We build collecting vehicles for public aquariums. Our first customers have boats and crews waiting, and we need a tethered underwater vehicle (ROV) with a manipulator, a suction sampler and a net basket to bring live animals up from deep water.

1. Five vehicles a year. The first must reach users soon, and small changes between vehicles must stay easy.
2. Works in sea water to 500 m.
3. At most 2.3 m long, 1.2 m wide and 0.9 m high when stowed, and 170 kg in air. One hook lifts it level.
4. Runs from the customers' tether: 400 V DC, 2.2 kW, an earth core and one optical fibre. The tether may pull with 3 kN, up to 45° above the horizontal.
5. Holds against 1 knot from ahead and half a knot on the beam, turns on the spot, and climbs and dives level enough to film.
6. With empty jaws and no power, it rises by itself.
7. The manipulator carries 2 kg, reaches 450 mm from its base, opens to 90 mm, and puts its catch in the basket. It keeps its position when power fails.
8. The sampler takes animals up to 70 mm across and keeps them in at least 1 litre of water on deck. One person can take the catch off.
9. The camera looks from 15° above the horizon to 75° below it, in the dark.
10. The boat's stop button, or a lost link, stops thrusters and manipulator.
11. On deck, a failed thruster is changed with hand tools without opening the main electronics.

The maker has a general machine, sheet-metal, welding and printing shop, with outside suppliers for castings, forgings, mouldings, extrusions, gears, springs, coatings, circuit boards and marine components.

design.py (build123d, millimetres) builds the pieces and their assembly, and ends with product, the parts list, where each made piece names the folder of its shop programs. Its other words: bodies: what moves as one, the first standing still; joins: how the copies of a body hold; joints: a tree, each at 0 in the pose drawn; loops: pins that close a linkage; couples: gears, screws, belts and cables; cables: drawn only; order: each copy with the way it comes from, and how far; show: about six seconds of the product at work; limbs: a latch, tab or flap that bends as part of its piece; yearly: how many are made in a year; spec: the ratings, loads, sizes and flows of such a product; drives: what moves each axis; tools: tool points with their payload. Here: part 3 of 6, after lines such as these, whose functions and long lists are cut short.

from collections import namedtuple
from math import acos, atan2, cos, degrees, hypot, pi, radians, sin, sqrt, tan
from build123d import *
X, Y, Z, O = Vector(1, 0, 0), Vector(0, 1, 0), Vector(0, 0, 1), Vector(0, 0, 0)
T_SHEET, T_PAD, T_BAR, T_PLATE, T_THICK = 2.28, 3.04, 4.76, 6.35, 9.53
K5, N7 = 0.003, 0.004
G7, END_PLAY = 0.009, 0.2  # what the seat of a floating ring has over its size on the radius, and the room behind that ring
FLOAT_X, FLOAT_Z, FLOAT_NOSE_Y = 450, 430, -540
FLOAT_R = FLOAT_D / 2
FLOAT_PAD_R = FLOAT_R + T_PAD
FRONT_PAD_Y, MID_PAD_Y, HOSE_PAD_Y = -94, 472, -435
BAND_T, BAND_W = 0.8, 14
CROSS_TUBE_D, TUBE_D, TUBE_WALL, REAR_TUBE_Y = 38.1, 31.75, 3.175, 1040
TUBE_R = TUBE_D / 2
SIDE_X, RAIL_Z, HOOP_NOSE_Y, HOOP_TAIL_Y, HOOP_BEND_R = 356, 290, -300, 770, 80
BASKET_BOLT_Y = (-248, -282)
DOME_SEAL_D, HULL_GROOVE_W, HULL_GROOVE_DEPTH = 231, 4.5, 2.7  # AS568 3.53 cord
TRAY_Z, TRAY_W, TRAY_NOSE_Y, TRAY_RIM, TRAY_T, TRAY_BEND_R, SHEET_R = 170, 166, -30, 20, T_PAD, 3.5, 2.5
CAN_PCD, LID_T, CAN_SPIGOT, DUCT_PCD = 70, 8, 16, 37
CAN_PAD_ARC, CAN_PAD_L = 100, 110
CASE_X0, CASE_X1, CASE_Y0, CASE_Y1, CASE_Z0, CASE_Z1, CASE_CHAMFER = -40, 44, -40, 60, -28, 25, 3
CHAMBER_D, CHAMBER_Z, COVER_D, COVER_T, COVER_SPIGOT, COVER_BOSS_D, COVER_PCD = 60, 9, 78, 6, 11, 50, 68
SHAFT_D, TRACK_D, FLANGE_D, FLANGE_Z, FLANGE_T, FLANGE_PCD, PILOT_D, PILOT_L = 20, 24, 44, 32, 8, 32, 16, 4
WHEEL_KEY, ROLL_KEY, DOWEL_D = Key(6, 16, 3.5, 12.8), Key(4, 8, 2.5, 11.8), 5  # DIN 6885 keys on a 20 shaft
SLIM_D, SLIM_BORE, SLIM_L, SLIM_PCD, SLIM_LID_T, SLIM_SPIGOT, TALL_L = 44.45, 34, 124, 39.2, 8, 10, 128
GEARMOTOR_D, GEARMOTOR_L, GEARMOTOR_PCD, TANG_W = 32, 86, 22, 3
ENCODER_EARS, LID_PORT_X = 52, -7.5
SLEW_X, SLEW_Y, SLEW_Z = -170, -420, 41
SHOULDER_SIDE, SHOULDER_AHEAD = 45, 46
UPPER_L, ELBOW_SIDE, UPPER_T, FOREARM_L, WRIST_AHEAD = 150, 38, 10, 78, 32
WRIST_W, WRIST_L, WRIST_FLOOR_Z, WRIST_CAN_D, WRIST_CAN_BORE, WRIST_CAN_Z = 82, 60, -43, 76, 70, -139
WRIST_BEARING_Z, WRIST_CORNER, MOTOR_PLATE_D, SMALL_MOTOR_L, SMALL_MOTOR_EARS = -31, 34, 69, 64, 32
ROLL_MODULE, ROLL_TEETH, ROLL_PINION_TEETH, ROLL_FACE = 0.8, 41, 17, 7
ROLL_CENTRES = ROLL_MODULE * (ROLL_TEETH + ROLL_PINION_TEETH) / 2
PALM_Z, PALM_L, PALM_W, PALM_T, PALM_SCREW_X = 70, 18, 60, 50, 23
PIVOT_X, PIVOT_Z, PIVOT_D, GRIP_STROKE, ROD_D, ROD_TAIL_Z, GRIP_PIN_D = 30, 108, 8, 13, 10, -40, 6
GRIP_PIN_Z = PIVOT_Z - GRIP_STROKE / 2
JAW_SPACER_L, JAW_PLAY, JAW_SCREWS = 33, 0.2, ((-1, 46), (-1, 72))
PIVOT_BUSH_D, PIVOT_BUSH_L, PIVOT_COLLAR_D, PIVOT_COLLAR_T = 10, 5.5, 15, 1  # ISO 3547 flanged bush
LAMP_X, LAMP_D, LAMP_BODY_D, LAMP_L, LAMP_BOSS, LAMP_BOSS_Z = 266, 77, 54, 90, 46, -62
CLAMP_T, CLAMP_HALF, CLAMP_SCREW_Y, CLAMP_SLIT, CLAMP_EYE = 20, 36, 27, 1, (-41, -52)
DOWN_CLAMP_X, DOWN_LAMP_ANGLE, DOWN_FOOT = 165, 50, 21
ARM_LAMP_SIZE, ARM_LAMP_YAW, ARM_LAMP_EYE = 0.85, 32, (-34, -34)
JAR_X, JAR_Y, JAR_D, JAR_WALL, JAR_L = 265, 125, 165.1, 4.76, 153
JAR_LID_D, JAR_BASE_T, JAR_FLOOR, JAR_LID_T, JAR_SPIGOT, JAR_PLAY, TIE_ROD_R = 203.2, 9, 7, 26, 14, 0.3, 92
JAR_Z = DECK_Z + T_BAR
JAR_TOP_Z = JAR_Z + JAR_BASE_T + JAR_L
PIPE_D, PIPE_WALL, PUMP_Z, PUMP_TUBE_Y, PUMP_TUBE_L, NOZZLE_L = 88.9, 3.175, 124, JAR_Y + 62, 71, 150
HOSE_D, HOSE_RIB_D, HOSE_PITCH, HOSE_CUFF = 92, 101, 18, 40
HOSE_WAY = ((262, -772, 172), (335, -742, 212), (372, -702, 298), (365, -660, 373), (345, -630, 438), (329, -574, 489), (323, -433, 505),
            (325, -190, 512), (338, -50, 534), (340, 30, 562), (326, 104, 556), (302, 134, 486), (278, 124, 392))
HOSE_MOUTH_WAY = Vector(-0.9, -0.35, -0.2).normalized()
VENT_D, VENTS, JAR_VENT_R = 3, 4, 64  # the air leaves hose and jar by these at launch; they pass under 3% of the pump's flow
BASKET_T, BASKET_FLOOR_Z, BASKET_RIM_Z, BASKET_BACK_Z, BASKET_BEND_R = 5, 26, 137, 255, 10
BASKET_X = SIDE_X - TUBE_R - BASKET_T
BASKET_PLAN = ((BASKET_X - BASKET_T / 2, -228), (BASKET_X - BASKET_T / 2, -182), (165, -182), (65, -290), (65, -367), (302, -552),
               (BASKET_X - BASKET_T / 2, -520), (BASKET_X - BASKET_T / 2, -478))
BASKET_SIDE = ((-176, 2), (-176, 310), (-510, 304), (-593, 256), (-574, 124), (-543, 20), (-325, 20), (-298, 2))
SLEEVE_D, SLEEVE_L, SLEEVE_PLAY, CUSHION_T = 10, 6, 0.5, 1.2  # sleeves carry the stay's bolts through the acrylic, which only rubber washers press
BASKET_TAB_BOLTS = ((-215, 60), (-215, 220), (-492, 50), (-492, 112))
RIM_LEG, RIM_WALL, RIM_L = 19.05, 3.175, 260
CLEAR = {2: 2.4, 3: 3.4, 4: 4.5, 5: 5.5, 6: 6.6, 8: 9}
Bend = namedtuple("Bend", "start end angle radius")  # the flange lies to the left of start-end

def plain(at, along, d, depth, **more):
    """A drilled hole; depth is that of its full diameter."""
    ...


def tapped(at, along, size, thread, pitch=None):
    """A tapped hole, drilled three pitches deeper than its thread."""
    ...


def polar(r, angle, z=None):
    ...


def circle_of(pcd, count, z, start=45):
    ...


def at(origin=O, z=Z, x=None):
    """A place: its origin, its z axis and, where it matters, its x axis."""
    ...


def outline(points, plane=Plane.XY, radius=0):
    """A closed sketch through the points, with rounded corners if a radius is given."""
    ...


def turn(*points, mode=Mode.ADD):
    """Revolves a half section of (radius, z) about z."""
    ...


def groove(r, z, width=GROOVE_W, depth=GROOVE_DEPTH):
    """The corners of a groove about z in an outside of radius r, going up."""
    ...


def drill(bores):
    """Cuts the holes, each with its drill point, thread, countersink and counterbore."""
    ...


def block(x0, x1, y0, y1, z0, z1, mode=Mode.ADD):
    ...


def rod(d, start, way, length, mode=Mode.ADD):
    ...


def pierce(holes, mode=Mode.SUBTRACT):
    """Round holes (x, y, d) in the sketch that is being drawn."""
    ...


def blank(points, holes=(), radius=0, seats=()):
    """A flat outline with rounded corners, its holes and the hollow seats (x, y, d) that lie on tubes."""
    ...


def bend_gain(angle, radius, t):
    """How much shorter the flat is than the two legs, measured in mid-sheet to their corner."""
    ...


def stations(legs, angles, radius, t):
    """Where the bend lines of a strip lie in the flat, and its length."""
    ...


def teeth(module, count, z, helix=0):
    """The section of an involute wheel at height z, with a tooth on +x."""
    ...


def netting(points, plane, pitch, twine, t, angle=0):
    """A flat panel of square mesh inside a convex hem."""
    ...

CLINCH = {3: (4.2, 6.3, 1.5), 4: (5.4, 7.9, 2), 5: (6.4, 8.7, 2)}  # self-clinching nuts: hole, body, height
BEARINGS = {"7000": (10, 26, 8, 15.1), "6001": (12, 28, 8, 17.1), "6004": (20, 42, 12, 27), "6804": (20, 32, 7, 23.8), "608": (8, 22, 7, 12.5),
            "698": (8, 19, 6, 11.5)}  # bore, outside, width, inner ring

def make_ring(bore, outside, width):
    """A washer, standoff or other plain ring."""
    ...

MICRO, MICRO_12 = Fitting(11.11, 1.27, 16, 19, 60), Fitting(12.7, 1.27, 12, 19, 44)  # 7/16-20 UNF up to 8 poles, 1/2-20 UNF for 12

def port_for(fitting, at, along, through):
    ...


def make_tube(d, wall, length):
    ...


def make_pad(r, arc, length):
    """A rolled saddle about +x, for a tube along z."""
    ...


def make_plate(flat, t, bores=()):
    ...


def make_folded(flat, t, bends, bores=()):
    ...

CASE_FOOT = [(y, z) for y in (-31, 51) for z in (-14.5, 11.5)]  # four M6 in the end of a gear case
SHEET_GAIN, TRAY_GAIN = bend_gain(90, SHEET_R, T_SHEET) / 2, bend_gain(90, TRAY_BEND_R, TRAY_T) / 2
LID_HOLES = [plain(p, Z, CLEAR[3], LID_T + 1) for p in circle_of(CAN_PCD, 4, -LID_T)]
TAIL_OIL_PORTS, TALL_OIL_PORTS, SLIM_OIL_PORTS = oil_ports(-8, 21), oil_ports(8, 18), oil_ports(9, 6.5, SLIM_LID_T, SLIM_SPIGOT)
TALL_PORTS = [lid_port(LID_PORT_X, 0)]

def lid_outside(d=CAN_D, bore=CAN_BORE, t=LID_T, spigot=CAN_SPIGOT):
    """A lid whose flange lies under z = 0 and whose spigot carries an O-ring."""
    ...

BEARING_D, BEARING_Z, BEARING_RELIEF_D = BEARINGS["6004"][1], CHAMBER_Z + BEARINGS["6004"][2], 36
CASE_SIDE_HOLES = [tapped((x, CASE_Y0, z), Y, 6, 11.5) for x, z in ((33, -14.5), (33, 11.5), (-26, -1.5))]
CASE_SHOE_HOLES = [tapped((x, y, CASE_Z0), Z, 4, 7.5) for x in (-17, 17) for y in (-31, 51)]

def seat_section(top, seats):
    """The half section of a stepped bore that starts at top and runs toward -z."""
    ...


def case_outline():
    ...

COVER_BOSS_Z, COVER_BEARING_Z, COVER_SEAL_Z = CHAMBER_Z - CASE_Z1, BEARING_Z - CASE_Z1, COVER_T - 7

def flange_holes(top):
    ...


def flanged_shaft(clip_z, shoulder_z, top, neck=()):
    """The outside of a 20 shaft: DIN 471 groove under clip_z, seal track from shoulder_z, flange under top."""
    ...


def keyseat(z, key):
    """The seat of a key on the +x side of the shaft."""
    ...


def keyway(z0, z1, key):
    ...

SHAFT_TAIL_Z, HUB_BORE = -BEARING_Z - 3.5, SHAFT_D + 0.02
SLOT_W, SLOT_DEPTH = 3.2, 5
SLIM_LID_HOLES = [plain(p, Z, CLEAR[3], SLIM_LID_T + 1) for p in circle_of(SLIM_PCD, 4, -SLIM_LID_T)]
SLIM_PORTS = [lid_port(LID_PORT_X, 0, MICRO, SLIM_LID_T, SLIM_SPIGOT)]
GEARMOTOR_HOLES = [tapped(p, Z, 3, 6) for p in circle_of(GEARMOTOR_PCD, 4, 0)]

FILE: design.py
def make_slim_lid():
    with BuildPart() as part:
        turn(*lid_outside(SLIM_D, SLIM_BORE, SLIM_LID_T, SLIM_SPIGOT), (0, SLIM_SPIGOT))
        drill(SLIM_LID_HOLES + SLIM_PORTS + SLIM_OIL_PORTS)
    return part.part


def make_tall_lid():
    with BuildPart() as part:
        turn(*lid_outside(), (0, CAN_SPIGOT))
        drill(LID_HOLES + TALL_PORTS + TALL_OIL_PORTS)
    return part.part


def make_gearmotor():
    """z = 0 at the mounting face; the shaft leaves toward -z."""
    with BuildPart() as part:
        turn((3.05, -2), (5.98, -2, 0.3), (5.98, 0), (GEARMOTOR_D / 2, 0, 2.5), (GEARMOTOR_D / 2, 40), (15, 41), (15, GEARMOTOR_L, 1), (0, GEARMOTOR_L), (0, 10), (3.05, 10))
        drill(GEARMOTOR_HOLES)
    return part.part


def make_tang_shaft(length, tang=SLOT_DEPTH):
    """The tang's end is bevelled, to find its slot."""
    with BuildPart() as part:
        turn((0, -length), (3, -length, 0.3), (3, 10), (0, 10))
        for side in (-1, 1):
            flat = [(TANG_W / 2 - 0.8, -length), (4, -length), (4, tang - length), (TANG_W / 2, tang - length), (TANG_W / 2, 1 - length)]
            extrude(outline([(side * y, z) for y, z in flat], Plane.YZ), 4, both=True, mode=Mode.SUBTRACT)
    return part.part


ENCODER_T, ENCODER_OUT = 9, 24
SHOE_T, SHOE_POCKET_D, SHOE_WAY, SHOE_DEPTH = SLEW_Z + CASE_Z0, 38, 12, ENCODER_T + 0.8
SHOE_HOLES = [plain((b.at.X, b.at.Y, -SHOE_T), Z, CLEAR[4], SHOE_T + 1, counter=(8, 7)) for b in CASE_SHOE_HOLES]
SHOE_WAYS = (((0, -ENCODER_EARS / 2), (0, ENCODER_EARS / 2)), ((0, 0), (CASE_X1 + 2, 0)))


def make_encoder():
    """Potted, on the case's back; its lead leaves along +x."""
    with BuildPart() as part:
        with BuildSketch():
            SlotCenterToCenter(ENCODER_EARS, 10, rotation=90)
            pierce([(0, y, CLEAR[3]) for y in (-ENCODER_EARS / 2, ENCODER_EARS / 2)])
        extrude(amount=4)
        turn((0, 0), (18, 0), (18, ENCODER_T, 1.5), (0, ENCODER_T))
        rod(7, (0, 0, ENCODER_T / 2), X, ENCODER_OUT)
    return part.part


def shoe_outline():
    return case_outline().moved(Pos(0, 0, -CASE_Z0 - SHOE_T))


def make_slew_shoe():
    """The vehicle's left forefoot: it hangs under the slew's case at z = 0, and covers the encoder."""
    with BuildPart() as part:
        extrude(shoe_outline(), SHOE_T)
        with BuildSketch():
            Circle(SHOE_POCKET_D / 2)
            for a, b in SHOE_WAYS:
                SlotCenterPoint((Vector(a) + Vector(b)) / 2, b, SHOE_WAY)
        extrude(amount=-SHOE_DEPTH, mode=Mode.SUBTRACT)
        drill(SHOE_HOLES)
    return part.part


# ---------------------------------------------------------------- links

def flange_seats(t, sink=False, dowel=0):
    """The pilot hole, four screw holes and the dowel hole of a link on an output flange."""
    return [plain(Z * t, -Z, PILOT_D, t + 2, ream=True), *(plain(p, -Z, CLEAR[5], t + 1, sink=11.4 * sink) for p in circle_of(FLANGE_PCD, 4, t)),
            plain(polar(FLANGE_PCD / 2, dowel, t), -Z, DOWEL_D, t + 2, ream=True)]


TURNTABLE_BORES = flange_seats(T_THICK, dowel=90) + [plain((-SHOULDER_SIDE - z, y - SHOULDER_AHEAD, 0), Z, CLEAR[6], T_THICK + 1, sink=13.6) for y, z in CASE_FOOT]


def make_turntable():
    left, right, front, back = -SHOULDER_SIDE - CASE_Z1, -SHOULDER_SIDE - CASE_Z0, CASE_Y0 - SHOULDER_AHEAD - 2, CASE_Y1 - SHOULDER_AHEAD + 3
    return make_plate(blank([(left, front), (right + 2, front), (right + 2, -45), (25, -18), (25, 25), (-20, 25), (-32, back), (left, back)], radius=5), T_THICK, TURNTABLE_BORES)


# The upper arm: the shoulder at the origin, the elbow toward +x, the front flange toward -y
UPPER_TAIL, UPPER_TOP, UPPER_FRONT, UPPER_H = -28, UPPER_L - CASE_X0 - CASE_CHAMFER, CASE_Y0 - UPPER_T, ELBOW_SIDE - CASE_Z0
UPPER_WEB, UPPER_BLEND_R = 127, 16  # the web runs out beyond the elbow case's first two screws
UPPER_BACK = [(UPPER_WEB, CASE_Y0), (UPPER_WEB - 36, 4), (22, 26)]
UPPER_BORES = flange_seats(UPPER_T)
UPPER_CASE_HOLES = [plain((UPPER_L - b.at.X, UPPER_FRONT, ELBOW_SIDE - b.at.Z), Y, CLEAR[6], UPPER_T + 1) for b in CASE_SIDE_HOLES]


def upper_arm_outline():
    return eased(outline([(UPPER_TAIL, 26, 12), (UPPER_TAIL, UPPER_FRONT, 4), (UPPER_TOP, UPPER_FRONT, 4), (UPPER_TOP, CASE_Y0), *UPPER_BACK]), UPPER_BACK[:1], UPPER_BLEND_R)


def make_upper_arm():
    with BuildPart() as part:
        extrude(upper_arm_outline(), UPPER_H)
        block(UPPER_TAIL, UPPER_TOP, CASE_Y0, CASE_Y1, UPPER_T, UPPER_H, Mode.SUBTRACT)
        drill(UPPER_BORES + UPPER_CASE_HOLES)
    return part.part


WRIST_SIDE_HOLES = [tapped((-WRIST_W / 2, y, z), X, 5, 10) for y in (-26, 26) for z in (-18, -33)]
FOREARM_BORES = flange_seats(T_THICK, True) + [plain((-FOREARM_L - b.at.Z, b.at.Y - WRIST_AHEAD, 0), Z, CLEAR[5], T_THICK + 1, sink=11.4) for b in WRIST_SIDE_HOLES]


def make_forearm_plate():
    """The elbow at the origin, the wrist toward -x."""
    return make_plate(blank([(26, -22), (26, 24), (-24, 24), (2 - FOREARM_L, 38 - WRIST_AHEAD), (2 - FOREARM_L, -38 - WRIST_AHEAD), (-26, -38 - WRIST_AHEAD)], radius=6), T_THICK, FOREARM_BORES)


# ---------------------------------------------------------------- wrist and claw

# The 6004 lies between the shoulders of cover and block, and takes the grip's pull; the 6804 floats
ROLL_END_PLAY, WRIST_SEAT_Z = 0.1, WRIST_BEARING_Z + BEARINGS["6804"][2] + 2 * END_PLAY
WRIST_FRONT_SEATS = ((CHAMBER_D, -COVER_SPIGOT - 1, 1), (COVER_BOSS_D + 2, COVER_BOSS_Z - ROLL_END_PLAY, 0), (BEARING_RELIEF_D, COVER_BOSS_Z - 1, 0), (29, WRIST_SEAT_Z, 0))
WRIST_REAR_SEATS = ((WRIST_CAN_D, -WRIST_FLOOR_Z, 1), (40, -WRIST_BEARING_Z, 0), (32 + 2 * G7, -WRIST_SEAT_Z, 0.5))  # as seen from behind
PINION_POCKET_D, WIRE_WAY = 18, (23, -17)
WRIST_COVER_HOLES = [tapped(p, -Z, 4, 8) for p in circle_of(COVER_PCD, 4, 0)]
WRIST_CAN_HOLES = [tapped((i * WRIST_CORNER, j * WRIST_CORNER, -WRIST_L), Z, 4, 9) for i in (-1, 1) for j in (-1, 1)]
WRIST_FLOOR_HOLES = [tapped(polar(28, a, WRIST_FLOOR_Z), Z, 3, 6) for a in (20, 160, 250)]
# The roll's datum: the sensor lies in a cross hole behind a plug, and faces the shaft's magnet through the spacer
HOME_SWITCH_D, HOME_SWITCH_L, HOME_SWITCH_R, HOME_MAGNET, HOME_WIRE_WAY = 4, 10, 12.4, Vector(6.4, 0, -20), (0, -26)
HOME_PORT = [tapped((0, -WRIST_W / 2, HOME_MAGNET.Z), Y, 5, 7.5)._replace(depth=WRIST_W / 2 - HOME_SWITCH_R)]
WRIST_WIRE_HOLE = [plain((*WIRE_WAY, WRIST_FLOOR_Z), Z, 11, 20), plain((*HOME_WIRE_WAY, WRIST_FLOOR_Z), Z, 6, HOME_MAGNET.Z + 1 - WRIST_FLOOR_Z)]
WRIST_OIL_PORTS = [tapped((x, y, WRIST_FLOOR_Z + 6), way, 5, 7.5)._replace(depth=25) for x, y, way in ((WRIST_W / 2, 3, -X), (9, -WRIST_W / 2, Y))]
WRIST_DOWELS = [polar(28, a, WRIST_FLOOR_Z) for a in (38, 225)]
STUB_D, BUSH_D, BUSH_L = 5, 8, 6
WRIST_REAMED = [*(plain(p, Z, 3, 7.5, ream=True) for p in WRIST_DOWELS), plain((0, ROLL_CENTRES, WRIST_BEARING_Z), Z, BUSH_D, BUSH_L + 1.5, ream=True)]
WRIST_PORT = port_for(MICRO_12, (WRIST_W / 2, WIRE_WAY[1], -28), -X, 18)


def wrist_outline():
    return outline([(i * WRIST_W / 2, j * WRIST_W / 2, CASE_CHAMFER) for i, j in ((-1, -1), (1, -1), (1, 1), (-1, 1))], Plane.XY.offset(-WRIST_L))


def make_wrist_block():
    with BuildPart() as part:
        extrude(wrist_outline(), WRIST_L)
        turn(*seat_section(0, WRIST_FRONT_SEATS), mode=Mode.SUBTRACT)
        turn(*((r, -z) for r, z in seat_section(WRIST_L, WRIST_REAR_SEATS)), mode=Mode.SUBTRACT)
        rod(PINION_POCKET_D, (0, ROLL_CENTRES, WRIST_FLOOR_Z), Z, WRIST_BEARING_Z - WRIST_FLOOR_Z, Mode.SUBTRACT)
        drill(WRIST_COVER_HOLES + WRIST_CAN_HOLES + WRIST_FLOOR_HOLES + WRIST_SIDE_HOLES + WRIST_WIRE_HOLE + WRIST_REAMED + WRIST_OIL_PORTS + HOME_PORT + [WRIST_PORT])
    return part.part


WRIST_FLANGE_T, WRIST_FLANGE_D, WRIST_SEAL_Z, WRIST_CAN_FLOOR = 5, 111, -WRIST_L + 6, WRIST_CAN_Z + 9
WRIST_CAN_BORES = [plain(b.at - Z * WRIST_FLANGE_T, Z, CLEAR[4], WRIST_FLANGE_T + 1) for b in WRIST_CAN_HOLES]


def wrist_can_blank():
    r, rim, flange = WRIST_CAN_D / 2 - 0.03, -WRIST_L + 12, -WRIST_L - WRIST_FLANGE_T
    return [(0, WRIST_CAN_Z), (WRIST_CAN_D / 2, WRIST_CAN_Z, 3), (WRIST_CAN_D / 2, flange), (WRIST_FLANGE_D / 2, flange), (WRIST_FLANGE_D / 2, -WRIST_L), (r, -WRIST_L), *groove(r, WRIST_SEAL_Z),
            (r, rim, 0.6), (WRIST_CAN_BORE / 2, rim, 0.3), (WRIST_CAN_BORE / 2, WRIST_CAN_FLOOR), (0, WRIST_CAN_FLOOR)]


def make_wrist_can():
    with BuildPart() as part:
        turn(*wrist_can_blank())
        block(-WRIST_W / 2, WRIST_W / 2, -WRIST_W / 2, WRIST_W / 2, WRIST_CAN_Z, 0, Mode.INTERSECT)
        drill(WRIST_CAN_BORES)
    return part.part


SMALL_BEARING_Z = WRIST_FLOOR_Z - 10
PLATE_SEAT_Y = {0: "608", ROLL_CENTRES: "698"}  # the bearings of lead screw and pinion
PLATE_SEATS = {y: ((d - 2 * N7, -SMALL_BEARING_Z - width, 0.4), (d - 3, -WRIST_FLOOR_Z, 0)) for y, number in PLATE_SEAT_Y.items() for _, d, width, _ in [BEARINGS[number]]}  # as seen from behind
PLATE_SCREW_HOLES = [plain((b.at.X, b.at.Y, -WRIST_L), Z, CLEAR[3], WRIST_L + WRIST_FLOOR_Z + 1, counter=(6, 5)) for b in WRIST_FLOOR_HOLES]
PLATE_MOTOR_HOLES = [tapped((x, y, -WRIST_L), Z, 3, 7) for x in (-SMALL_MOTOR_EARS / 2, SMALL_MOTOR_EARS / 2) for y in PLATE_SEAT_Y]
PLATE_DOWEL_HOLES = [plain(p, -Z, 3, 7.5, ream=True) for p in WRIST_DOWELS]
PLATE_WIRE_HOLE = [plain((*p, -WRIST_L), Z, d, WRIST_L + WRIST_FLOOR_Z + 1) for p, d in ((WIRE_WAY, 9), (HOME_WIRE_WAY, 6))]


def make_motor_plate():
    with BuildPart() as part:
        turn((0, -WRIST_L), (MOTOR_PLATE_D / 2, -WRIST_L, 0.5), (MOTOR_PLATE_D / 2, WRIST_FLOOR_Z, 0.5), (0, WRIST_FLOOR_Z))
        for y in PLATE_SEAT_Y:
            revolve(outline([(r, -z) for r, z in seat_section(WRIST_L, PLATE_SEATS[y])], Plane.XZ.offset(-y)), Axis((0, y, 0), Z), mode=Mode.SUBTRACT)
        drill(PLATE_SCREW_HOLES + PLATE_MOTOR_HOLES + PLATE_WIRE_HOLE + PLATE_DOWEL_HOLES)
    return part.part

def make_small_gearmotor(bearing):
    """z = 0 at the flange; the hollow pilot holds the bearing in."""
    pilot, r = WRIST_L + SMALL_BEARING_Z, BEARINGS[bearing][1] / 2 - 0.02
    with BuildPart() as part:
        with BuildSketch(Plane.XY.offset(-3)):
            SlotCenterToCenter(SMALL_MOTOR_EARS, 9)
            pierce([(x, 0, CLEAR[3]) for x in (-SMALL_MOTOR_EARS / 2, SMALL_MOTOR_EARS / 2)])
        extrude(amount=3)
        turn((0, -SMALL_MOTOR_L), (11, -SMALL_MOTOR_L, 1), (11, 0), (r, 0), (r, pilot, 0.3), (0, pilot))
        turn((0, -10), (3.05, -10), (3.05, -2), (7.5, -2), (7.5, pilot), (0, pilot), mode=Mode.SUBTRACT)
    return part.part


SMALL_SLOT_Z, SMALL_GROOVE_D, SMALL_GROOVE_W = SMALL_BEARING_Z - 8, 7.6, 0.9


def small_journal(bearing):
    """The tail of pinion and lead screw: bearing seat, DIN 471 groove, and the end that takes the motor's tang."""
    r, shoulder = BEARINGS[bearing][0] / 2 + K5, SMALL_BEARING_Z + BEARINGS[bearing][2]
    return [(0, SMALL_SLOT_Z), (r, SMALL_SLOT_Z, 0.4), *groove(r, SMALL_BEARING_Z - SMALL_GROOVE_W / 2, SMALL_GROOVE_W, r - SMALL_GROOVE_D / 2), (r, shoulder), (5.5, shoulder)]


def tang_slot():
    block(-5, 5, -SLOT_W / 2, SLOT_W / 2, SMALL_SLOT_Z, SMALL_SLOT_Z + SLOT_DEPTH, Mode.SUBTRACT)


ROLL_GEAR_Z = WRIST_BEARING_Z - 1 - ROLL_FACE
LEAD_THREAD_Z = (ROD_TAIL_Z + 2, ROD_TAIL_Z + 27)
ROD_THREAD = tapped(Z * ROD_TAIL_Z, Z, 6, 30)
ROD_SEAL_Z = 12
ROD_PIN_HOLE = [plain((0, ROD_D / 2, GRIP_PIN_Z), -Y, GRIP_PIN_D, ROD_D + 2, ream=True)]
ROLL_KEY_Z = ROLL_GEAR_Z + ROLL_KEY.length / 2
GUARD_Z, GUARD_T = COVER_T + 5, 5
ROLL_NECK = [(TRACK_D / 2, GUARD_Z + GUARD_T), (21, GUARD_Z + GUARD_T, 0.5), (21, GUARD_Z + 14), (TRACK_D / 2, GUARD_Z + 32)]


def pinion_blank():
    """The stub beyond the teeth runs in a bush in the wrist block."""
    r, end, tip = STUB_D / 2 - 0.015, ROLL_GEAR_Z + ROLL_FACE, WRIST_BEARING_Z + BUSH_L
    return [*small_journal("698"), (5.5, end), (r, end), (r, tip, 0.5), (0, tip)]


def make_roll_pinion():
    with BuildPart() as part:
        turn(*pinion_blank())
        extrude(teeth(ROLL_MODULE, ROLL_PINION_TEETH, ROLL_GEAR_Z), ROLL_FACE, Z)
        tang_slot()
    return part.part


def make_lead_screw():
    with BuildPart() as part:
        turn(*small_journal("608"), (5.5, WRIST_FLOOR_Z - 0.5), (4.5, WRIST_FLOOR_Z - 0.5), (4.5, ROD_TAIL_Z), (2.3, ROD_TAIL_Z), (2.3, LEAD_THREAD_Z[0]), (3, LEAD_THREAD_Z[0]),
             (3, LEAD_THREAD_Z[1], 0.7), (0, LEAD_THREAD_Z[1]))
        tang_slot()
    return part.part


def make_grip_rod():
    r = ROD_D / 2 - 0.02
    with BuildPart() as part:
        turn((0, ROD_TAIL_Z), (r, ROD_TAIL_Z, 0.5), *groove(r, ROD_SEAL_Z, 2, 1.2), (r, GRIP_PIN_Z + 8, 0.8), (0, GRIP_PIN_Z + 8))
        drill([ROD_THREAD] + ROD_PIN_HOLE)
    return part.part


def make_roll_shaft():
    with BuildPart() as part:
        turn((ROD_D / 2, ROLL_GEAR_Z - 3.5), *flanged_shaft(ROLL_GEAR_Z, COVER_BEARING_Z, PALM_Z, ROLL_NECK), (ROD_D / 2 + 0.6, PALM_Z + PILOT_L), (ROD_D / 2, PALM_Z + PILOT_L - 1.5))
        keyseat(ROLL_KEY_Z, ROLL_KEY)
        rod(6.1, HOME_MAGNET, X, 4, Mode.SUBTRACT)
        drill(flange_holes(PALM_Z))
    return part.part


def make_roll_gear():
    with BuildPart() as part:
        extrude(teeth(ROLL_MODULE, ROLL_TEETH, 0), ROLL_FACE, Z)
        rod(23.4, Z * ROLL_FACE, Z, 1)
        rod(HUB_BORE, O, Z, ROLL_FACE + 1, Mode.SUBTRACT)
        keyway(0, ROLL_FACE + 1, ROLL_KEY)
    return part.part


def make_bearing_spacer():
    return make_ring(SHAFT_D + 0.1, 23.6, COVER_BOSS_Z - WRIST_BEARING_Z - 7)


def make_sand_guard():
    with BuildPart() as part:
        turn((TRACK_D / 2 - 0.04, -4.5, 0.4), (26, -4.5, 0.5), (26, 0), (30, 0, 0.5), (30, GUARD_T, 1), (TRACK_D / 2 - 0.04, GUARD_T, 0.4))
    return part.part


PALM_BORES = [plain(Z * PALM_L, -Z, PILOT_D, PALM_L + 2, ream=True), *(plain(p, -Z, CLEAR[5], PALM_L + 1, counter=(9.5, 9)) for p in circle_of(FLANGE_PCD, 4, PALM_L))]
PALM_SIDE_HOLES = [tapped((x, side * PALM_T / 2, PALM_L / 2), -Y * side, 4, 9) for x in (-PALM_SCREW_X, PALM_SCREW_X) for side in (-1, 1)]
PALM_PLATE_HOLES = [(side * x, z) for side in (-1, 1) for x, z in ((PALM_SCREW_X, PALM_Z + PALM_L / 2), (PIVOT_X, PIVOT_Z))]


def palm_outline():
    return outline([(i * PALM_W / 2, j * PALM_T / 2, 1.5) for i, j in ((-1, -1), (1, -1), (1, 1), (-1, 1))])


def make_palm():
    with BuildPart() as part:
        extrude(palm_outline(), PALM_L)
        drill(PALM_BORES + PALM_SIDE_HOLES)
    return part.part


def make_palm_plate():
    half = [(PALM_W / 2, PALM_Z), (PIVOT_X + 14, PIVOT_Z + 6), (PIVOT_X - 8, PIVOT_Z + 20)]
    return make_plate(blank(half + [(-x, z) for x, z in reversed(half)], [(x, z, CLEAR[4]) for x, z in PALM_PLATE_HOLES], 7), T_BAR)


FINGER_BORE = [plain(Z * T_BAR, -Z, PIVOT_BUSH_D, T_BAR + 2, ream=True)]
LEVER = Vector(PIVOT_X, GRIP_PIN_Z - PIVOT_Z)


def make_finger():
    """The pivot at the origin; the lever and the tip point to +x."""
    lever_angle = degrees(atan2(LEVER.Y, LEVER.X))
    with BuildPart() as part:
        with BuildSketch():
            with BuildLine():
                ThreePointArc((-11, 0), (0, -11), (11, 0))
                Line((11, 0), (10, 80))
                ThreePointArc((10, 80), (19, 118), (44, 146))
                ThreePointArc((44, 146), (44.5, 150), (40, 151))
                ThreePointArc((40, 151), (3, 124), (-13, 80))
                Line((-13, 80), (-11, 0))
            make_face()
            with Locations(LEVER * 0.52):
                SlotCenterToCenter(LEVER.length * 1.04, 17, rotation=lever_angle)
            with Locations(LEVER):
                SlotCenterToCenter(3, GRIP_PIN_D + 0.2, rotation=lever_angle, mode=Mode.SUBTRACT)
            pierce([(x, y, CLEAR[4]) for x, y in JAW_SCREWS])
        extrude(amount=T_BAR)
        drill(FINGER_BORE)
    return part.part


def post_holes(length):
    return [tapped(O, Z, 4, 9), tapped(Z * length, -Z, 4, 9)]


def make_tapped_post(d, length):
    with BuildPart() as part:
        turn((0, 0), (d / 2, 0, 0.3), (d / 2, length, 0.3), (0, length))
        drill(post_holes(length))
    return part.part


def make_jaw_spacer():
    return make_tapped_post(14, JAW_SPACER_L)


def make_pivot_post():
    return make_tapped_post(PIVOT_D - 0.05, PALM_T)


def make_pivot_bush():
    """Its collar lies on z = 0, and keeps the finger off the palm plate."""
    bore, r, end = PIVOT_D / 2 + 0.025, PIVOT_BUSH_D / 2 + 0.02, PIVOT_COLLAR_T - PIVOT_BUSH_L
    with BuildPart() as part:
        turn((bore, end), (r, end, 0.4), (r, 0), (PIVOT_COLLAR_D / 2, 0), (PIVOT_COLLAR_D / 2, PIVOT_COLLAR_T), (bore, PIVOT_COLLAR_T))
    return part.part


PIVOT_WASHER_L = 4.9


def make_pivot_washer():
    return make_ring(PIVOT_D + 0.1, 17, PIVOT_WASHER_L)


# ---------------------------------------------------------------- lamps

LAMP_TAIL_Z, LENS_D, LENS_Z = -LAMP_L - 14, 62, -9
DOWN_LAMP_HOLES = [tapped((x, 0, 0), Z, 4, 7) for x in (-9, 9)]
LOCATOR_HOLE = [tapped(O, Z, 5, 9)]


def lamp_hole(size):
    return [tapped((LAMP_BOSS * size, 0, LAMP_BOSS_Z * size), -X, 6, 14)]


def make_lamp(size):
    """Halogen lamp; it shines along +z from z = 0 and swivels on the boss on +x."""
    section = ((0, LAMP_TAIL_Z), (7, LAMP_TAIL_Z, 1), (7, -LAMP_L), (LAMP_BODY_D / 2, -LAMP_L, 4), (LAMP_BODY_D / 2, -34), (LAMP_D / 2, -28), (LAMP_D / 2, 0, 2), (LENS_D / 2 + 2, 0), (LENS_D / 2, -3),
               (LENS_D / 2, LENS_Z), (27, LENS_Z), (24, -20), (17, -29), (6, -34), (5, -18), (0, -15))
    with BuildPart() as part:
        turn(*(tuple(c * size for c in corner) for corner in section))
        rod(20, (18, 0, LAMP_BOSS_Z * size), X, LAMP_BOSS * size - 18)
        drill(lamp_hole(size))
    return part.part


def make_lamp_glass(size):
    with BuildPart() as part:
        rod(LENS_D * size, Z * LENS_Z * size, Z, 5)
    return part.part


def make_down_lamp():
    with BuildPart() as part:
        turn((0, 0), (19, 0, 2), (19, 24), (22, 24), (22, 28), (28, 30), (28, 48, 2), (22, 48), (22, 45), (0, 45))
        rod(10, (0, 0, 13), -Y, 28)
        drill(DOWN_LAMP_HOLES)
    return part.part


def make_locator():
    """Acoustic locator with a right-angle plug, whose lead leaves along +x."""
    with BuildPart() as part:
        turn((0, 0), (17, 0, 1), (17, 14, 1), (13, 14), (13, 20), (0, 20))
        with BuildSketch(Plane.XY.offset(20)):
            with Locations((14, 0)):
                SlotOverall(62, 28)
        extrude(amount=22)
        chamfer(part.edges().group_by(Axis.Z)[-1], 3)
        drill(LOCATOR_HOLE)
    return part.part


# Split clamps: x and y are the vehicle's y and z about the cross tube
CLAMP_EAR, CLAMP_SEAT = 12, (0, 0, CROSS_TUBE_D - 0.06)
CLAMP_TAPS = [tapped((x, -CLAMP_SLIT / 2, CLAMP_T / 2), -Y, 5, 14) for x in (-CLAMP_SCREW_Y, CLAMP_SCREW_Y)]
CLAMP_EYE_HOLE = [plain((*CLAMP_EYE, CLAMP_T), -Z, CLEAR[6], CLAMP_T + 1)]
CLAMP_CAP_HOLES = [plain((x, CLAMP_EAR, CLAMP_T / 2), -Y, CLEAR[5], CLAMP_EAR + 1) for x in (-CLAMP_SCREW_Y, CLAMP_SCREW_Y)]


def eased(sketch, corners, radius=3.3):
    """Rounds the inside corners; for a 1/4 inch end mill, unless a radius is given."""
    with BuildSketch() as eased_sketch:
        add(sketch)
        fillet([v for v in eased_sketch.vertices() if any(hypot(v.X - x, v.Y - y) < 0.01 for x, y in corners)], radius)
    return eased_sketch.sketch


def flat_lamp_clamp():
    x, y = CLAMP_EYE
    throat, heel = (-CLAMP_HALF, -20), (10, -32)
    corners = [(CLAMP_HALF, -CLAMP_SLIT / 2), (-CLAMP_HALF, -CLAMP_SLIT / 2), throat, (x - 12, y + 6), (x - 12, y - 6), (x - 5, y - 12), (x + 8, y - 12), heel, (CLAMP_HALF, -26)]
    return eased(blank(corners, seats=[CLAMP_SEAT]), (throat, heel))


def flat_clamp_cap():
    half = [(CLAMP_HALF, CLAMP_SLIT / 2), (CLAMP_HALF, CLAMP_EAR, 2), (20, CLAMP_EAR), (18, 24), (7, 30)]
    return eased(blank(half + [(-p[0], *p[1:]) for p in reversed(half)], seats=[CLAMP_SEAT]), ((20, CLAMP_EAR), (-20, CLAMP_EAR)))


def make_lamp_clamp():
    return make_plate(flat_lamp_clamp(), CLAMP_T, CLAMP_TAPS + CLAMP_EYE_HOLE)


def make_clamp_cap():
    return make_plate(flat_clamp_cap(), CLAMP_T, CLAMP_CAP_HOLES)


# The down lamp's bracket, in the flat: the pivot at the origin, the beam along +x
DOWN_LINE, DOWN_FOOT_L, LOCATOR_EYE = DOWN_FOOT + T_SHEET / 2 - SHEET_GAIN, 36, (-24, -38)
DOWN_BENDS = [Bend((DOWN_LINE, 18), (DOWN_LINE, -18), 90, SHEET_R)]
DOWN_LAMP_LINE = DOWN_LINE - SHEET_GAIN + T_SHEET / 2 + 15


def flat_down_bracket():
    x, y = LOCATOR_EYE
    return blank([(DOWN_LINE + DOWN_FOOT_L, -18, 4), (DOWN_LINE + DOWN_FOOT_L, 18, 4), (-12, 18, 6), (x - 12, y + 4), (x - 10, y - 10), (x + 8, y - 12), (10, -18)],
                 [(0, 0, CLEAR[6]), (x, y, CLEAR[5]), *((DOWN_LAMP_LINE, b.at.X, CLEAR[4]) for b in DOWN_LAMP_HOLES)])


def make_down_bracket():
    return make_folded(flat_down_bracket(), T_SHEET, DOWN_BENDS)


def make_arm_lamp_plate():
    """On the end of the elbow's gear case, in the case's z and y."""
    x, y = ARM_LAMP_EYE
    return make_plate(blank([(22, 60), (x - 28, 60), (x - 28, y + 50), (x - 12, y - 12), (x + 12, y - 12), (22, -42)], [(x, y, CLEAR[6]), *((z, y, CLEAR[6]) for y, z in CASE_FOOT if z > 0)], 4), T_BAR)


# ---------------------------------------------------------------- suction sampler

JAR_BORE_R, JAR_SEAT_R = JAR_D / 2 - JAR_WALL, 78.5  # both ends of the tube are bored true
TIE_ROD_AT = [polar(TIE_ROD_R, a) for a in (52, 232)]
JAR_SHELF_NUTS = [plain((*p, 0), Z, CLINCH[5][0], T_BAR + 1) for p in TIE_ROD_AT]
JAR_ROD_HOLES = [plain((*p, 0), Z, CLEAR[5], JAR_BASE_T + 1) for p in TIE_ROD_AT]
JAR_LID_HOLES = [plain((*p, JAR_LID_T), -Z, CLEAR[5], JAR_LID_T + 1) for p in TIE_ROD_AT]
JAR_VENTS = [plain(polar(JAR_VENT_R, 180, JAR_LID_T), -Z, VENT_D, JAR_LID_T + JAR_SPIGOT + 1)]
FLAP_T, FLAP_ROOT_Y, FLAP_SCREWS = 2, -51, ((-14, -58), (14, -58))
JAR_FLAP_TAPS = [tapped((*p, -JAR_SPIGOT), Z, 4, 10) for p in FLAP_SCREWS]
PUMP_PORT_Z, PUMP_PORT_D = PUMP_Z - JAR_Z - JAR_BASE_T, PIPE_D + 0.1
TIE_ROD_L = 215


def jar_section():
    low, high = JAR_FLOOR + 1, JAR_L - JAR_SPIGOT - 1
    return [(JAR_SEAT_R, 0, 0.5), (JAR_D / 2, 0), (JAR_D / 2, JAR_L), (JAR_SEAT_R + 1.2, JAR_L), (JAR_SEAT_R, JAR_L - 3), (JAR_SEAT_R, high), (JAR_BORE_R, high - 1), (JAR_BORE_R, low + 0.4), (JAR_SEAT_R, low - 0.4)]


def make_jar():
    with BuildPart() as part:
        turn(*jar_section())
        rod(PUMP_PORT_D, Z * PUMP_PORT_Z, Y, JAR_D, Mode.SUBTRACT)
    return part.part


def make_jar_shelf():
    """Welded on the first cross member; the tie rods draw lid and jar down on it"""
    x, y = (abs(c) + 11 for c in TIE_ROD_AT[0])
    return make_plate(blank([(x, y), (x, -40), (-35, -y), (-x, -y), (-x, 30), (25, y)], radius=8), T_BAR, JAR_SHELF_NUTS)


def make_jar_base():
    r, floor = JAR_SEAT_R - 0.1, JAR_BASE_T + JAR_FLOOR
    with BuildPart() as part:
        turn((0, 0), (JAR_LID_D / 2, 0, 1), (JAR_LID_D / 2, JAR_BASE_T, 1), (r, JAR_BASE_T), (r, floor, 1), (0, floor))
        drill(JAR_ROD_HOLES)
    return part.part


def make_jar_lid():
    r, top = JAR_SEAT_R - JAR_PLAY, JAR_LID_T + HOSE_CUFF
    with BuildPart() as part:
        turn((40, -JAR_SPIGOT, 0.5), (r, -JAR_SPIGOT, 1), *groove(r, -JAR_SPIGOT / 2, HULL_GROOVE_W, HULL_GROOVE_DEPTH - JAR_PLAY), (r, 0), (JAR_LID_D / 2, 0, 1), (JAR_LID_D / 2, JAR_LID_T, 2),
             (PIPE_D / 2, JAR_LID_T), (PIPE_D / 2, top, 1.5), (40, top, 1))
        drill(JAR_LID_HOLES + JAR_VENTS + JAR_FLAP_TAPS)
    return part.part


def make_flap():
    with BuildPart() as part:
        with BuildSketch():
            Circle(47)
            with Locations((0, -48)):
                RectangleRounded(48, 36, 5)
            pierce([(*p, CLEAR[4]) for p in FLAP_SCREWS])
        extrude(amount=FLAP_T)
    return part.part


def make_pump_tube():
    return make_tube(PIPE_D, PIPE_WALL, PUMP_TUBE_L)


def make_nozzle():
    return make_tube(PIPE_D, PIPE_WALL, NOZZLE_L)


SCREEN_HOLE, SCREEN_PITCH, SCREEN_T, SCREEN_Y, WEIR_H = 3, 5.5, 3, 48, 70
SCREEN_W, SCREEN_H = round(2 * sqrt(JAR_BORE_R ** 2 - (SCREEN_Y + SCREEN_T) ** 2) - 0.2, 1), JAR_L - JAR_FLOOR - JAR_SPIGOT - 1


def make_screen():
    """A wall across the jar, ahead of the pump. Its blank lower half is a weir, which keeps a litre of water round the catch on deck."""
    slot = SCREEN_H - WEIR_H - 6
    with BuildPart() as part:
        with BuildSketch():
            Rectangle(SCREEN_W, SCREEN_H, align=(Align.CENTER, Align.MIN))
            with Locations((0, WEIR_H + slot / 2)), GridLocations(SCREEN_PITCH, 0, int(SCREEN_W / SCREEN_PITCH) - 1, 1):
                SlotOverall(slot, SCREEN_HOLE, rotation=90, mode=Mode.SUBTRACT)
        extrude(amount=SCREEN_T)
    return part.part


HOSE_MOUTH, HOSE_END = Vector(HOSE_WAY[0]) + HOSE_MOUTH_WAY * (HOSE_CUFF + 5), Vector(JAR_X, JAR_Y, JAR_TOP_Z + JAR_LID_T)
HOSE_PATH = Wire([Edge.make_line(HOSE_MOUTH, HOSE_WAY[0]), Edge.make_spline([*map(Vector, HOSE_WAY), HOSE_END + Z * (HOSE_CUFF + 5)], [-HOSE_MOUTH_WAY, -Z], scale=False),
                  Edge.make_line(HOSE_END + Z * (HOSE_CUFF + 5), HOSE_END)])
HOSE_L = HOSE_PATH.length
HOSE_RIBS = [HOSE_CUFF + 14 + k * HOSE_PITCH for k in range(int((HOSE_L - 2 * HOSE_CUFF - 28) / HOSE_PITCH) + 1)]
SLEEVE_RIBS, TIE_RIB, SADDLE_RIB, STRAP_RIB = (53, 58), 19, 30, 36


def along_hose(s):
    return Plane(HOSE_PATH.position_at(s / HOSE_L), z_dir=HOSE_PATH.tangent_at(s / HOSE_L))


HOSE_CROWN = sorted((along_hose(s + HOSE_PITCH / 2) for s in HOSE_RIBS), key=lambda valley: -valley.origin.Z)[:VENTS]
HOSE_VENTS = [plain(valley.origin, Z - valley.z_dir * valley.z_dir.Z, VENT_D, HOSE_RIB_D / 2) for valley in HOSE_CROWN]


def hose_wall(outside, inside):
    """A tube; each skin is a list of runs, lofted through circles (place along the hose, diameter)."""
    across, planes = Z, {}
    for s in sorted({s for run in outside + inside for s, _ in run}):
        plane = along_hose(s)
        across = (across - plane.z_dir * across.dot(plane.z_dir)).normalized()
        planes[s] = Plane(plane.origin, across, plane.z_dir)
    skins = [[[Wire.make_circle(d / 2, planes[s]) for s, d in run] for run in runs] for runs in (outside, inside)]
    faces = [face for runs in skins for run in runs for face in Shell.make_loft(run).faces()]
    return Solid(Shell(faces + [Face(skins[0][end][end], [skins[1][end][end]]) for end in (0, -1)]))


def plain_runs(places, d):
    return [[(a, d), (b, d)] for a, b in zip(places, places[1:])]


def make_hose():
    """Duct hose with plain cuffs, and vents punched between the ribs of its crown; the helix is drawn as rings"""
    rib = [((k - 3) * HOSE_PITCH // 6, HOSE_D + rise * (HOSE_RIB_D - HOSE_D)) for k, rise in enumerate((0, 0.2, 0.75, 1, 0.75, 0.2, 0))]
    mouth, end = (0, HOSE_CUFF + 2), (HOSE_L - HOSE_CUFF - 2, HOSE_L)
    outside = plain_runs((*mouth, HOSE_RIBS[0] - HOSE_PITCH // 2), HOSE_D) + [[(s + ds, d) for ds, d in rib] for s in HOSE_RIBS] + plain_runs((HOSE_RIBS[-1] + HOSE_PITCH // 2, *end), HOSE_D)
    with BuildPart() as part:
        add(hose_wall(outside, plain_runs((*mouth, *HOSE_RIBS, *end), PIPE_D)))
        drill(HOSE_VENTS)
    return part.part


def make_hose_sleeve():
    ribs = HOSE_RIBS[SLEEVE_RIBS[0]:SLEEVE_RIBS[1] + 1]
    return hose_wall(plain_runs(ribs, HOSE_RIB_D + 6), plain_runs(ribs, HOSE_RIB_D - 0.6))


STRAP_AT = along_hose(HOSE_RIBS[STRAP_RIB]).origin


def make_hose_strap():
    """A long cable tie round the hose and the float, whose axis is z; the hose lies on +x."""
    span = hypot(STRAP_AT.X - FLOAT_X, STRAP_AT.Z - FLOAT_Z)
    with BuildPart() as part:
        for grow, mode in ((1.4, Mode.ADD), (0, Mode.SUBTRACT)):
            big, small = FLOAT_R + grow, HOSE_RIB_D / 2 + 0.2 + grow
            leave = degrees(acos((big - small) / span))
            on_hose = [Vector(span, 0) + Vector(polar(small, a)) for a in (-leave, 0, leave)]
            with BuildSketch():
                with BuildLine():
                    ThreePointArc(polar(big, leave), (-big, 0), polar(big, -leave))
                    Line(polar(big, -leave), on_hose[0])
                    ThreePointArc(*on_hose)
                    Line(on_hose[2], polar(big, leave))
                make_face()
            extrude(amount=2.4, both=True, mode=mode)
    return part.part


SADDLE_AT = along_hose(HOSE_RIBS[SADDLE_RIB]).origin
SADDLE_WAY = Vector(SADDLE_AT.X - FLOAT_X, 0, SADDLE_AT.Z - FLOAT_Z)
SADDLE_H, SADDLE_TUNNEL = round(SADDLE_WAY.length - FLOAT_PAD_R - HOSE_RIB_D / 2, 1), 4


def make_hose_saddle():
    """Stands along the float on its pad; the band passes through one tunnel and the hose's tie through the other."""
    tunnels = [corner for x, half in ((SADDLE_AT.Y - HOSE_PAD_Y, 5), (0, BAND_W / 2 + 1)) for corner in ((x - half, 0), (x - half, SADDLE_TUNNEL), (x + half, SADDLE_TUNNEL), (x + half, 0))]
    return make_plate(blank([(-40, 0), *tunnels, (40, 0), (40, SADDLE_H, 3), (-40, SADDLE_H, 3)]), T_PLATE)


STAY_X, STAY_NOSE_Y, STAY_W, STAY_EYE = SIDE_X + TUBE_R, -640, 48, (-610, RAIL_Z + 4)
STAY_HOLES = [plain((y, z, T_THICK), -Z, CLEAR[6], T_THICK + 1) for y, z in (STAY_EYE, *((y, z) for y in BASKET_BOLT_Y for z in (TUBE_R, RAIL_Z)))]
NOZZLE_PAD_L, NOZZLE_BAND_Z = 90, 33
NOZZLE_MIDDLE, NOZZLE_BACK = HOSE_MOUTH + HOSE_MOUTH_WAY * (NOZZLE_L - HOSE_CUFF) / 2, HOSE_MOUTH_WAY.cross(Z).normalized()


def make_hose_stay():
    """In the vehicle's y and z: a bow from rail to skid, whose lower leg is the runner beside the basket."""
    root, top, inner = BASKET_BOLT_Y[0] + 14, RAIL_Z + TUBE_R, STAY_NOSE_Y + STAY_W
    return make_plate(blank([(root, top), (STAY_NOSE_Y, top, 16), (STAY_NOSE_Y, 0, 70), (root, 0), (root, TUBE_D), (inner, TUBE_D, 45), (inner, top - TUBE_D, 25), (root, top - TUBE_D)], radius=4),
                      T_THICK, STAY_HOLES)


def make_nozzle_arm():
    """In the vehicle's x and y: from the stay, along the hose's cuff, to the nozzle's pad."""
    tip = NOZZLE_MIDDLE + NOZZLE_BACK * (PIPE_D / 2 + T_PAD)
    ends = [tip + NOZZLE_BACK.cross(Z) * along + NOZZLE_BACK * back for along, back in ((138, 12), (16, 12), (16, 0), (-16, 0), (-16, 40), (118, 40))]
    return make_plate(blank([(STAY_X, STAY_NOSE_Y + STAY_W - 2), (STAY_X, STAY_NOSE_Y + 2), *((p.X, p.Y) for p in ends)]), T_THICK)


def make_nozzle_pad():
    return make_pad(PIPE_D / 2, CAN_PAD_ARC, NOZZLE_PAD_L)


# ---------------------------------------------------------------- basket

BASKET_LEGS = [Vector(b) - Vector(a) for a, b in zip(BASKET_PLAN, BASKET_PLAN[1:])]
BASKET_TURNS = [degrees(atan2(a.cross(b).Z, a.dot(b))) for a, b in zip(BASKET_LEGS, BASKET_LEGS[1:])]
BASKET_FLAT = stations([leg.length for leg in BASKET_LEGS], BASKET_TURNS, BASKET_BEND_R, BASKET_T)
WALL_LOW, WALL_HIGH = BASKET_RIM_Z - BASKET_FLOOR_Z, BASKET_BACK_Z - BASKET_FLOOR_Z
BASKET_BENDS = [Bend((s, WALL_HIGH if k < 2 else WALL_LOW), (s, 0), -a, BASKET_BEND_R) for k, (s, a) in enumerate(zip(BASKET_FLAT, BASKET_TURNS))]
FRONT_LEG = BASKET_LEGS[4].normalized()
RIM_SCREW_X = (-RIM_L / 2 + 20, RIM_L / 2 - 20)
LACE_D, LACE_PITCH, FRONT_LACE_PITCH, RIM_TIE_X, RIM_TIE_DROP = 4, 45, 14, (-74.3, -14.9, 14.9, 74.3), 25
SIDE_LACES = [*((-255 - k * LACE_PITCH, 32) for k in range(5)), *((-415 - k * LACE_PITCH, 152) for k in range(3)), *((-200 - k * LACE_PITCH, 262) for k in range(4))]
RIM_HOLES = [plain((x, -RIM_LEG + 7, 0), Z, CLEAR[4], RIM_WALL + 1) for x in RIM_SCREW_X]


def flat_basket_wall():
    front = (BASKET_FLAT[3] + BASKET_FLAT[4] + (bend_gain(BASKET_TURNS[4], BASKET_BEND_R, BASKET_T) - bend_gain(BASKET_TURNS[3], BASKET_BEND_R, BASKET_T)) / 2) / 2
    end = BASKET_FLAT[-1]
    holes = [(y - BASKET_PLAN[0][1] if y > -300 else end + y - BASKET_PLAN[-1][1], z - BASKET_FLOOR_Z, CLEAR[5]) for y, z in BASKET_TAB_BOLTS]
    holes += [(front + x, WALL_LOW + RIM_WALL - RIM_LEG + 7, CLEAR[4]) for x in RIM_SCREW_X]
    holes += [(front + x, WALL_LOW + RIM_WALL - RIM_TIE_DROP, 5) for x in RIM_TIE_X]
    for leg, (a, b) in enumerate(zip(BASKET_FLAT, BASKET_FLAT[1:5])):
        a, b = a + BASKET_BEND_R, b - BASKET_BEND_R
        count = int((b - a) / (FRONT_LACE_PITCH if leg == 3 else LACE_PITCH))
        holes += [(a + (b - a) * (k + 0.5) / count, z, LACE_D) for k in range(count) for z in (8, WALL_HIGH - 8)[:1 if leg else 2]]
    return blank([(0, 0), (end, 0), (end, WALL_LOW), (BASKET_FLAT[2] - 40, WALL_LOW), (BASKET_FLAT[1] + 12, WALL_HIGH), (0, WALL_HIGH)], holes)


def make_basket_wall():
    return make_folded(flat_basket_wall(), BASKET_T, BASKET_BENDS)


def make_basket_side():
    """In the vehicle's y and z."""
    return make_plate(blank(BASKET_SIDE, [*((y, z, SLEEVE_D + SLEEVE_PLAY) for y in BASKET_BOLT_Y for z in (TUBE_R, RAIL_Z)), *((y, z, CLEAR[5]) for y, z in BASKET_TAB_BOLTS),
                                          *((y, z, LACE_D) for y, z in SIDE_LACES)], 6), BASKET_T)


def make_edge_guard():
    return make_plate(blank([(-478, 36), (-478, 126), (-560, 140), (-572, 270), (-606, 270), (-596, 120), (-569, 16), (-505, 16)], [(y, z, CLEAR[5]) for y, z in BASKET_TAB_BOLTS[2:]], 6), T_BAR)


def make_basket_rim():
    """Along x; one leg hangs toward -y, the other lies on the wall toward +z."""
    with BuildPart() as part:
        with BuildSketch(Plane.YZ):
            Polygon((0, 0), (0, RIM_LEG), (-RIM_WALL, RIM_LEG), (-RIM_WALL, RIM_WALL), (-RIM_LEG, RIM_WALL), (-RIM_LEG, 0), align=None)
        extrude(amount=RIM_L / 2, both=True)
        drill(RIM_HOLES)
    return part.part


NET_T = 1.2


def make_rim_tie():
    """Round the rim and the lip net's hem, and through the wall."""
    low = 0.5 - RIM_TIE_DROP
    with BuildPart() as part:
        block(-1.25, 1.25, low - 1, NET_T + 1, -1, RIM_LEG + 1)
        block(-2, 2, low, NET_T, 0, RIM_LEG, Mode.SUBTRACT)
    return part.part


def make_floor_mesh():
    return netting([(x - 200, y + 330) for x, y in BASKET_PLAN[1:-1]], Plane((200, -330, BASKET_FLOOR_Z - NET_T)), 14, 2, NET_T, 30)


FRONT_MIDDLE = (Vector(BASKET_PLAN[4]) + Vector(BASKET_PLAN[5])) / 2 + Z * (BASKET_RIM_Z + RIM_WALL)


LIP_EDGE, LIP_HEM, LIP_PITCH, LIP_TWINE, APRON_SLOPE = -BASKET_T / 2 - RIM_WALL, 25, 21, 2.4, 35


def make_lip_net():
    """The hem that is laced on the rim."""
    return netting([(-RIM_L / 2, LIP_EDGE), (RIM_L / 2 - 50, LIP_EDGE), (RIM_L / 2 - 50, LIP_EDGE + LIP_HEM), (-RIM_L / 2, LIP_EDGE + LIP_HEM)], Plane(FRONT_MIDDLE, FRONT_LEG), LIP_PITCH, LIP_TWINE, NET_T, 45)


def make_lip_apron():
    """Hangs from the hem's left part into the basket: the catch slides down it and can't wash back. The right part of the mouth is open."""
    slope = Location(Plane(FRONT_MIDDLE, FRONT_LEG)) * Pos(0, LIP_EDGE + LIP_HEM) * Rot(-APRON_SLOPE, 0, 0)
    return netting([(-RIM_L / 2, 0), (45, 0), (-30, 60), (-RIM_L / 2, 60)], Plane(slope), LIP_PITCH, LIP_TWINE, NET_T, 45)


def make_side_net():
    """The lip net's other end, laced up the basket's side."""
    return netting([(0, -10), (-100, -10), (-135, 80), (-60, 70), (0, 20)], Plane((BASKET_X - NET_T, -410, 152), Y, X), LIP_PITCH, LIP_TWINE, NET_T, 20)


# Fine netting over the back of the basket, with its slack rolled up along the front
HOOD_BACK, HOOD_RIDGE, HOOD_LOW = Vector(172, -180, BASKET_BACK_Z), Vector(212, -385, BASKET_BACK_Z), Vector(92, -330, 200)
HOOD_CORNER = Vector(BASKET_X - 1, -366, BASKET_BACK_Z)
HOOD_PITCH, HOOD_TWINE = 10, 4
HOOD_ROLL = ((86, -351, 193, 9), (125, -366, 211, 17), (165, -384, 231, 16), (207, -390, 252, 6), (243, -392, 254, 12), (277, -380, 255, 5), (302, -382, 255, 11), (326, -372, 255, 5))


def make_hood_top():
    corners = (HOOD_BACK, HOOD_RIDGE, HOOD_CORNER, Vector(HOOD_CORNER.X, HOOD_BACK.Y))
    return netting([(p.X - HOOD_BACK.X, p.Y - HOOD_BACK.Y) for p in corners], Plane(HOOD_BACK), HOOD_PITCH, HOOD_TWINE, NET_T)


def make_hood_side():
    slope = Plane(HOOD_BACK, (HOOD_RIDGE - HOOD_BACK).normalized(), (HOOD_LOW - HOOD_BACK).cross(HOOD_RIDGE - HOOD_BACK))
    return netting([tuple(slope.to_local_coords(p))[:2] for p in (HOOD_BACK * 0.93 + HOOD_RIDGE * 0.07, HOOD_LOW, HOOD_RIDGE)], slope, HOOD_PITCH, HOOD_TWINE, NET_T, 20)


def bundle(knots):
    """A hollow roll of gathered netting through (x, y, z, radius)."""
    way = Vector(*knots[-1][:3]) - Vector(*knots[0][:3])
    skins = [[Wire.make_circle(r - wall, Plane(Vector(centre), x_dir=Z.cross(way), z_dir=way)) for *centre, r in knots] for wall in (0, NET_T)]
    return Solid(Shell([face for rings in skins for face in Shell.make_loft(rings).faces()] + [Face(skins[0][end], [skins[1][end]]) for end in (0, -1)]))


def make_hood_roll():
    return bundle(HOOD_ROLL)


def make_hood_tail():
    return bundle(((60, -326, 196, 5), (58, -345, 184, 17), (70, -370, 172, 24), (92, -392, 161, 15), (104, -406, 145.5, 6)))

# ---------------------------------------------------------------- places and order of assembly

PLACES, PORTS, BODIES, JOINS, JOINTS, COUPLES, DRIVES, LOOPS, ORDER = {}, {}, {"frame": []}, [], [], [], [], [], []


def placed(name, shape):
    return [place * shape for place in PLACES[name]]


def point(frame, *local):
    return (frame * Pos(Vector(*local))).position


def heading(frame, way):
    return point(frame, way) - frame.position


def side_on(x):
    """For a piece that is drawn in the vehicle's y and z and is thickened toward +x."""
    return at((x, 0, 0), X, Y)


def face_on(y, x=0):
    """For a piece that is drawn in the vehicle's x and z and is thickened toward -y."""
    return at((x, y, 0), -Y, X)


def seats(bores, frame=Location(), lift=0):
    """Where the heads of the screws in these holes bear."""
    return [frame * at(b.at + b.along * ((b.counter[1] if b.counter else 0) - lift), -b.along) for b in bores]


def join(kind, one, *others):
    JOINS.extend([one, other, kind] for other in others)


def joint(name, on, moves, frame, axis=Z, kind="hinge", **more):
    JOINTS.append({"name": name, "type": kind, "on": on, "moves": moves, "at": tuple(frame.position), "axis": tuple(heading(frame, axis)), **more})


def mesh_angle(angle, toward, count, other_count):
    """How far to turn a wheel so that it meshes with one that is turned by angle and sees it toward that direction."""
    return toward + 180 - 180 / other_count + (toward - angle) * count / other_count
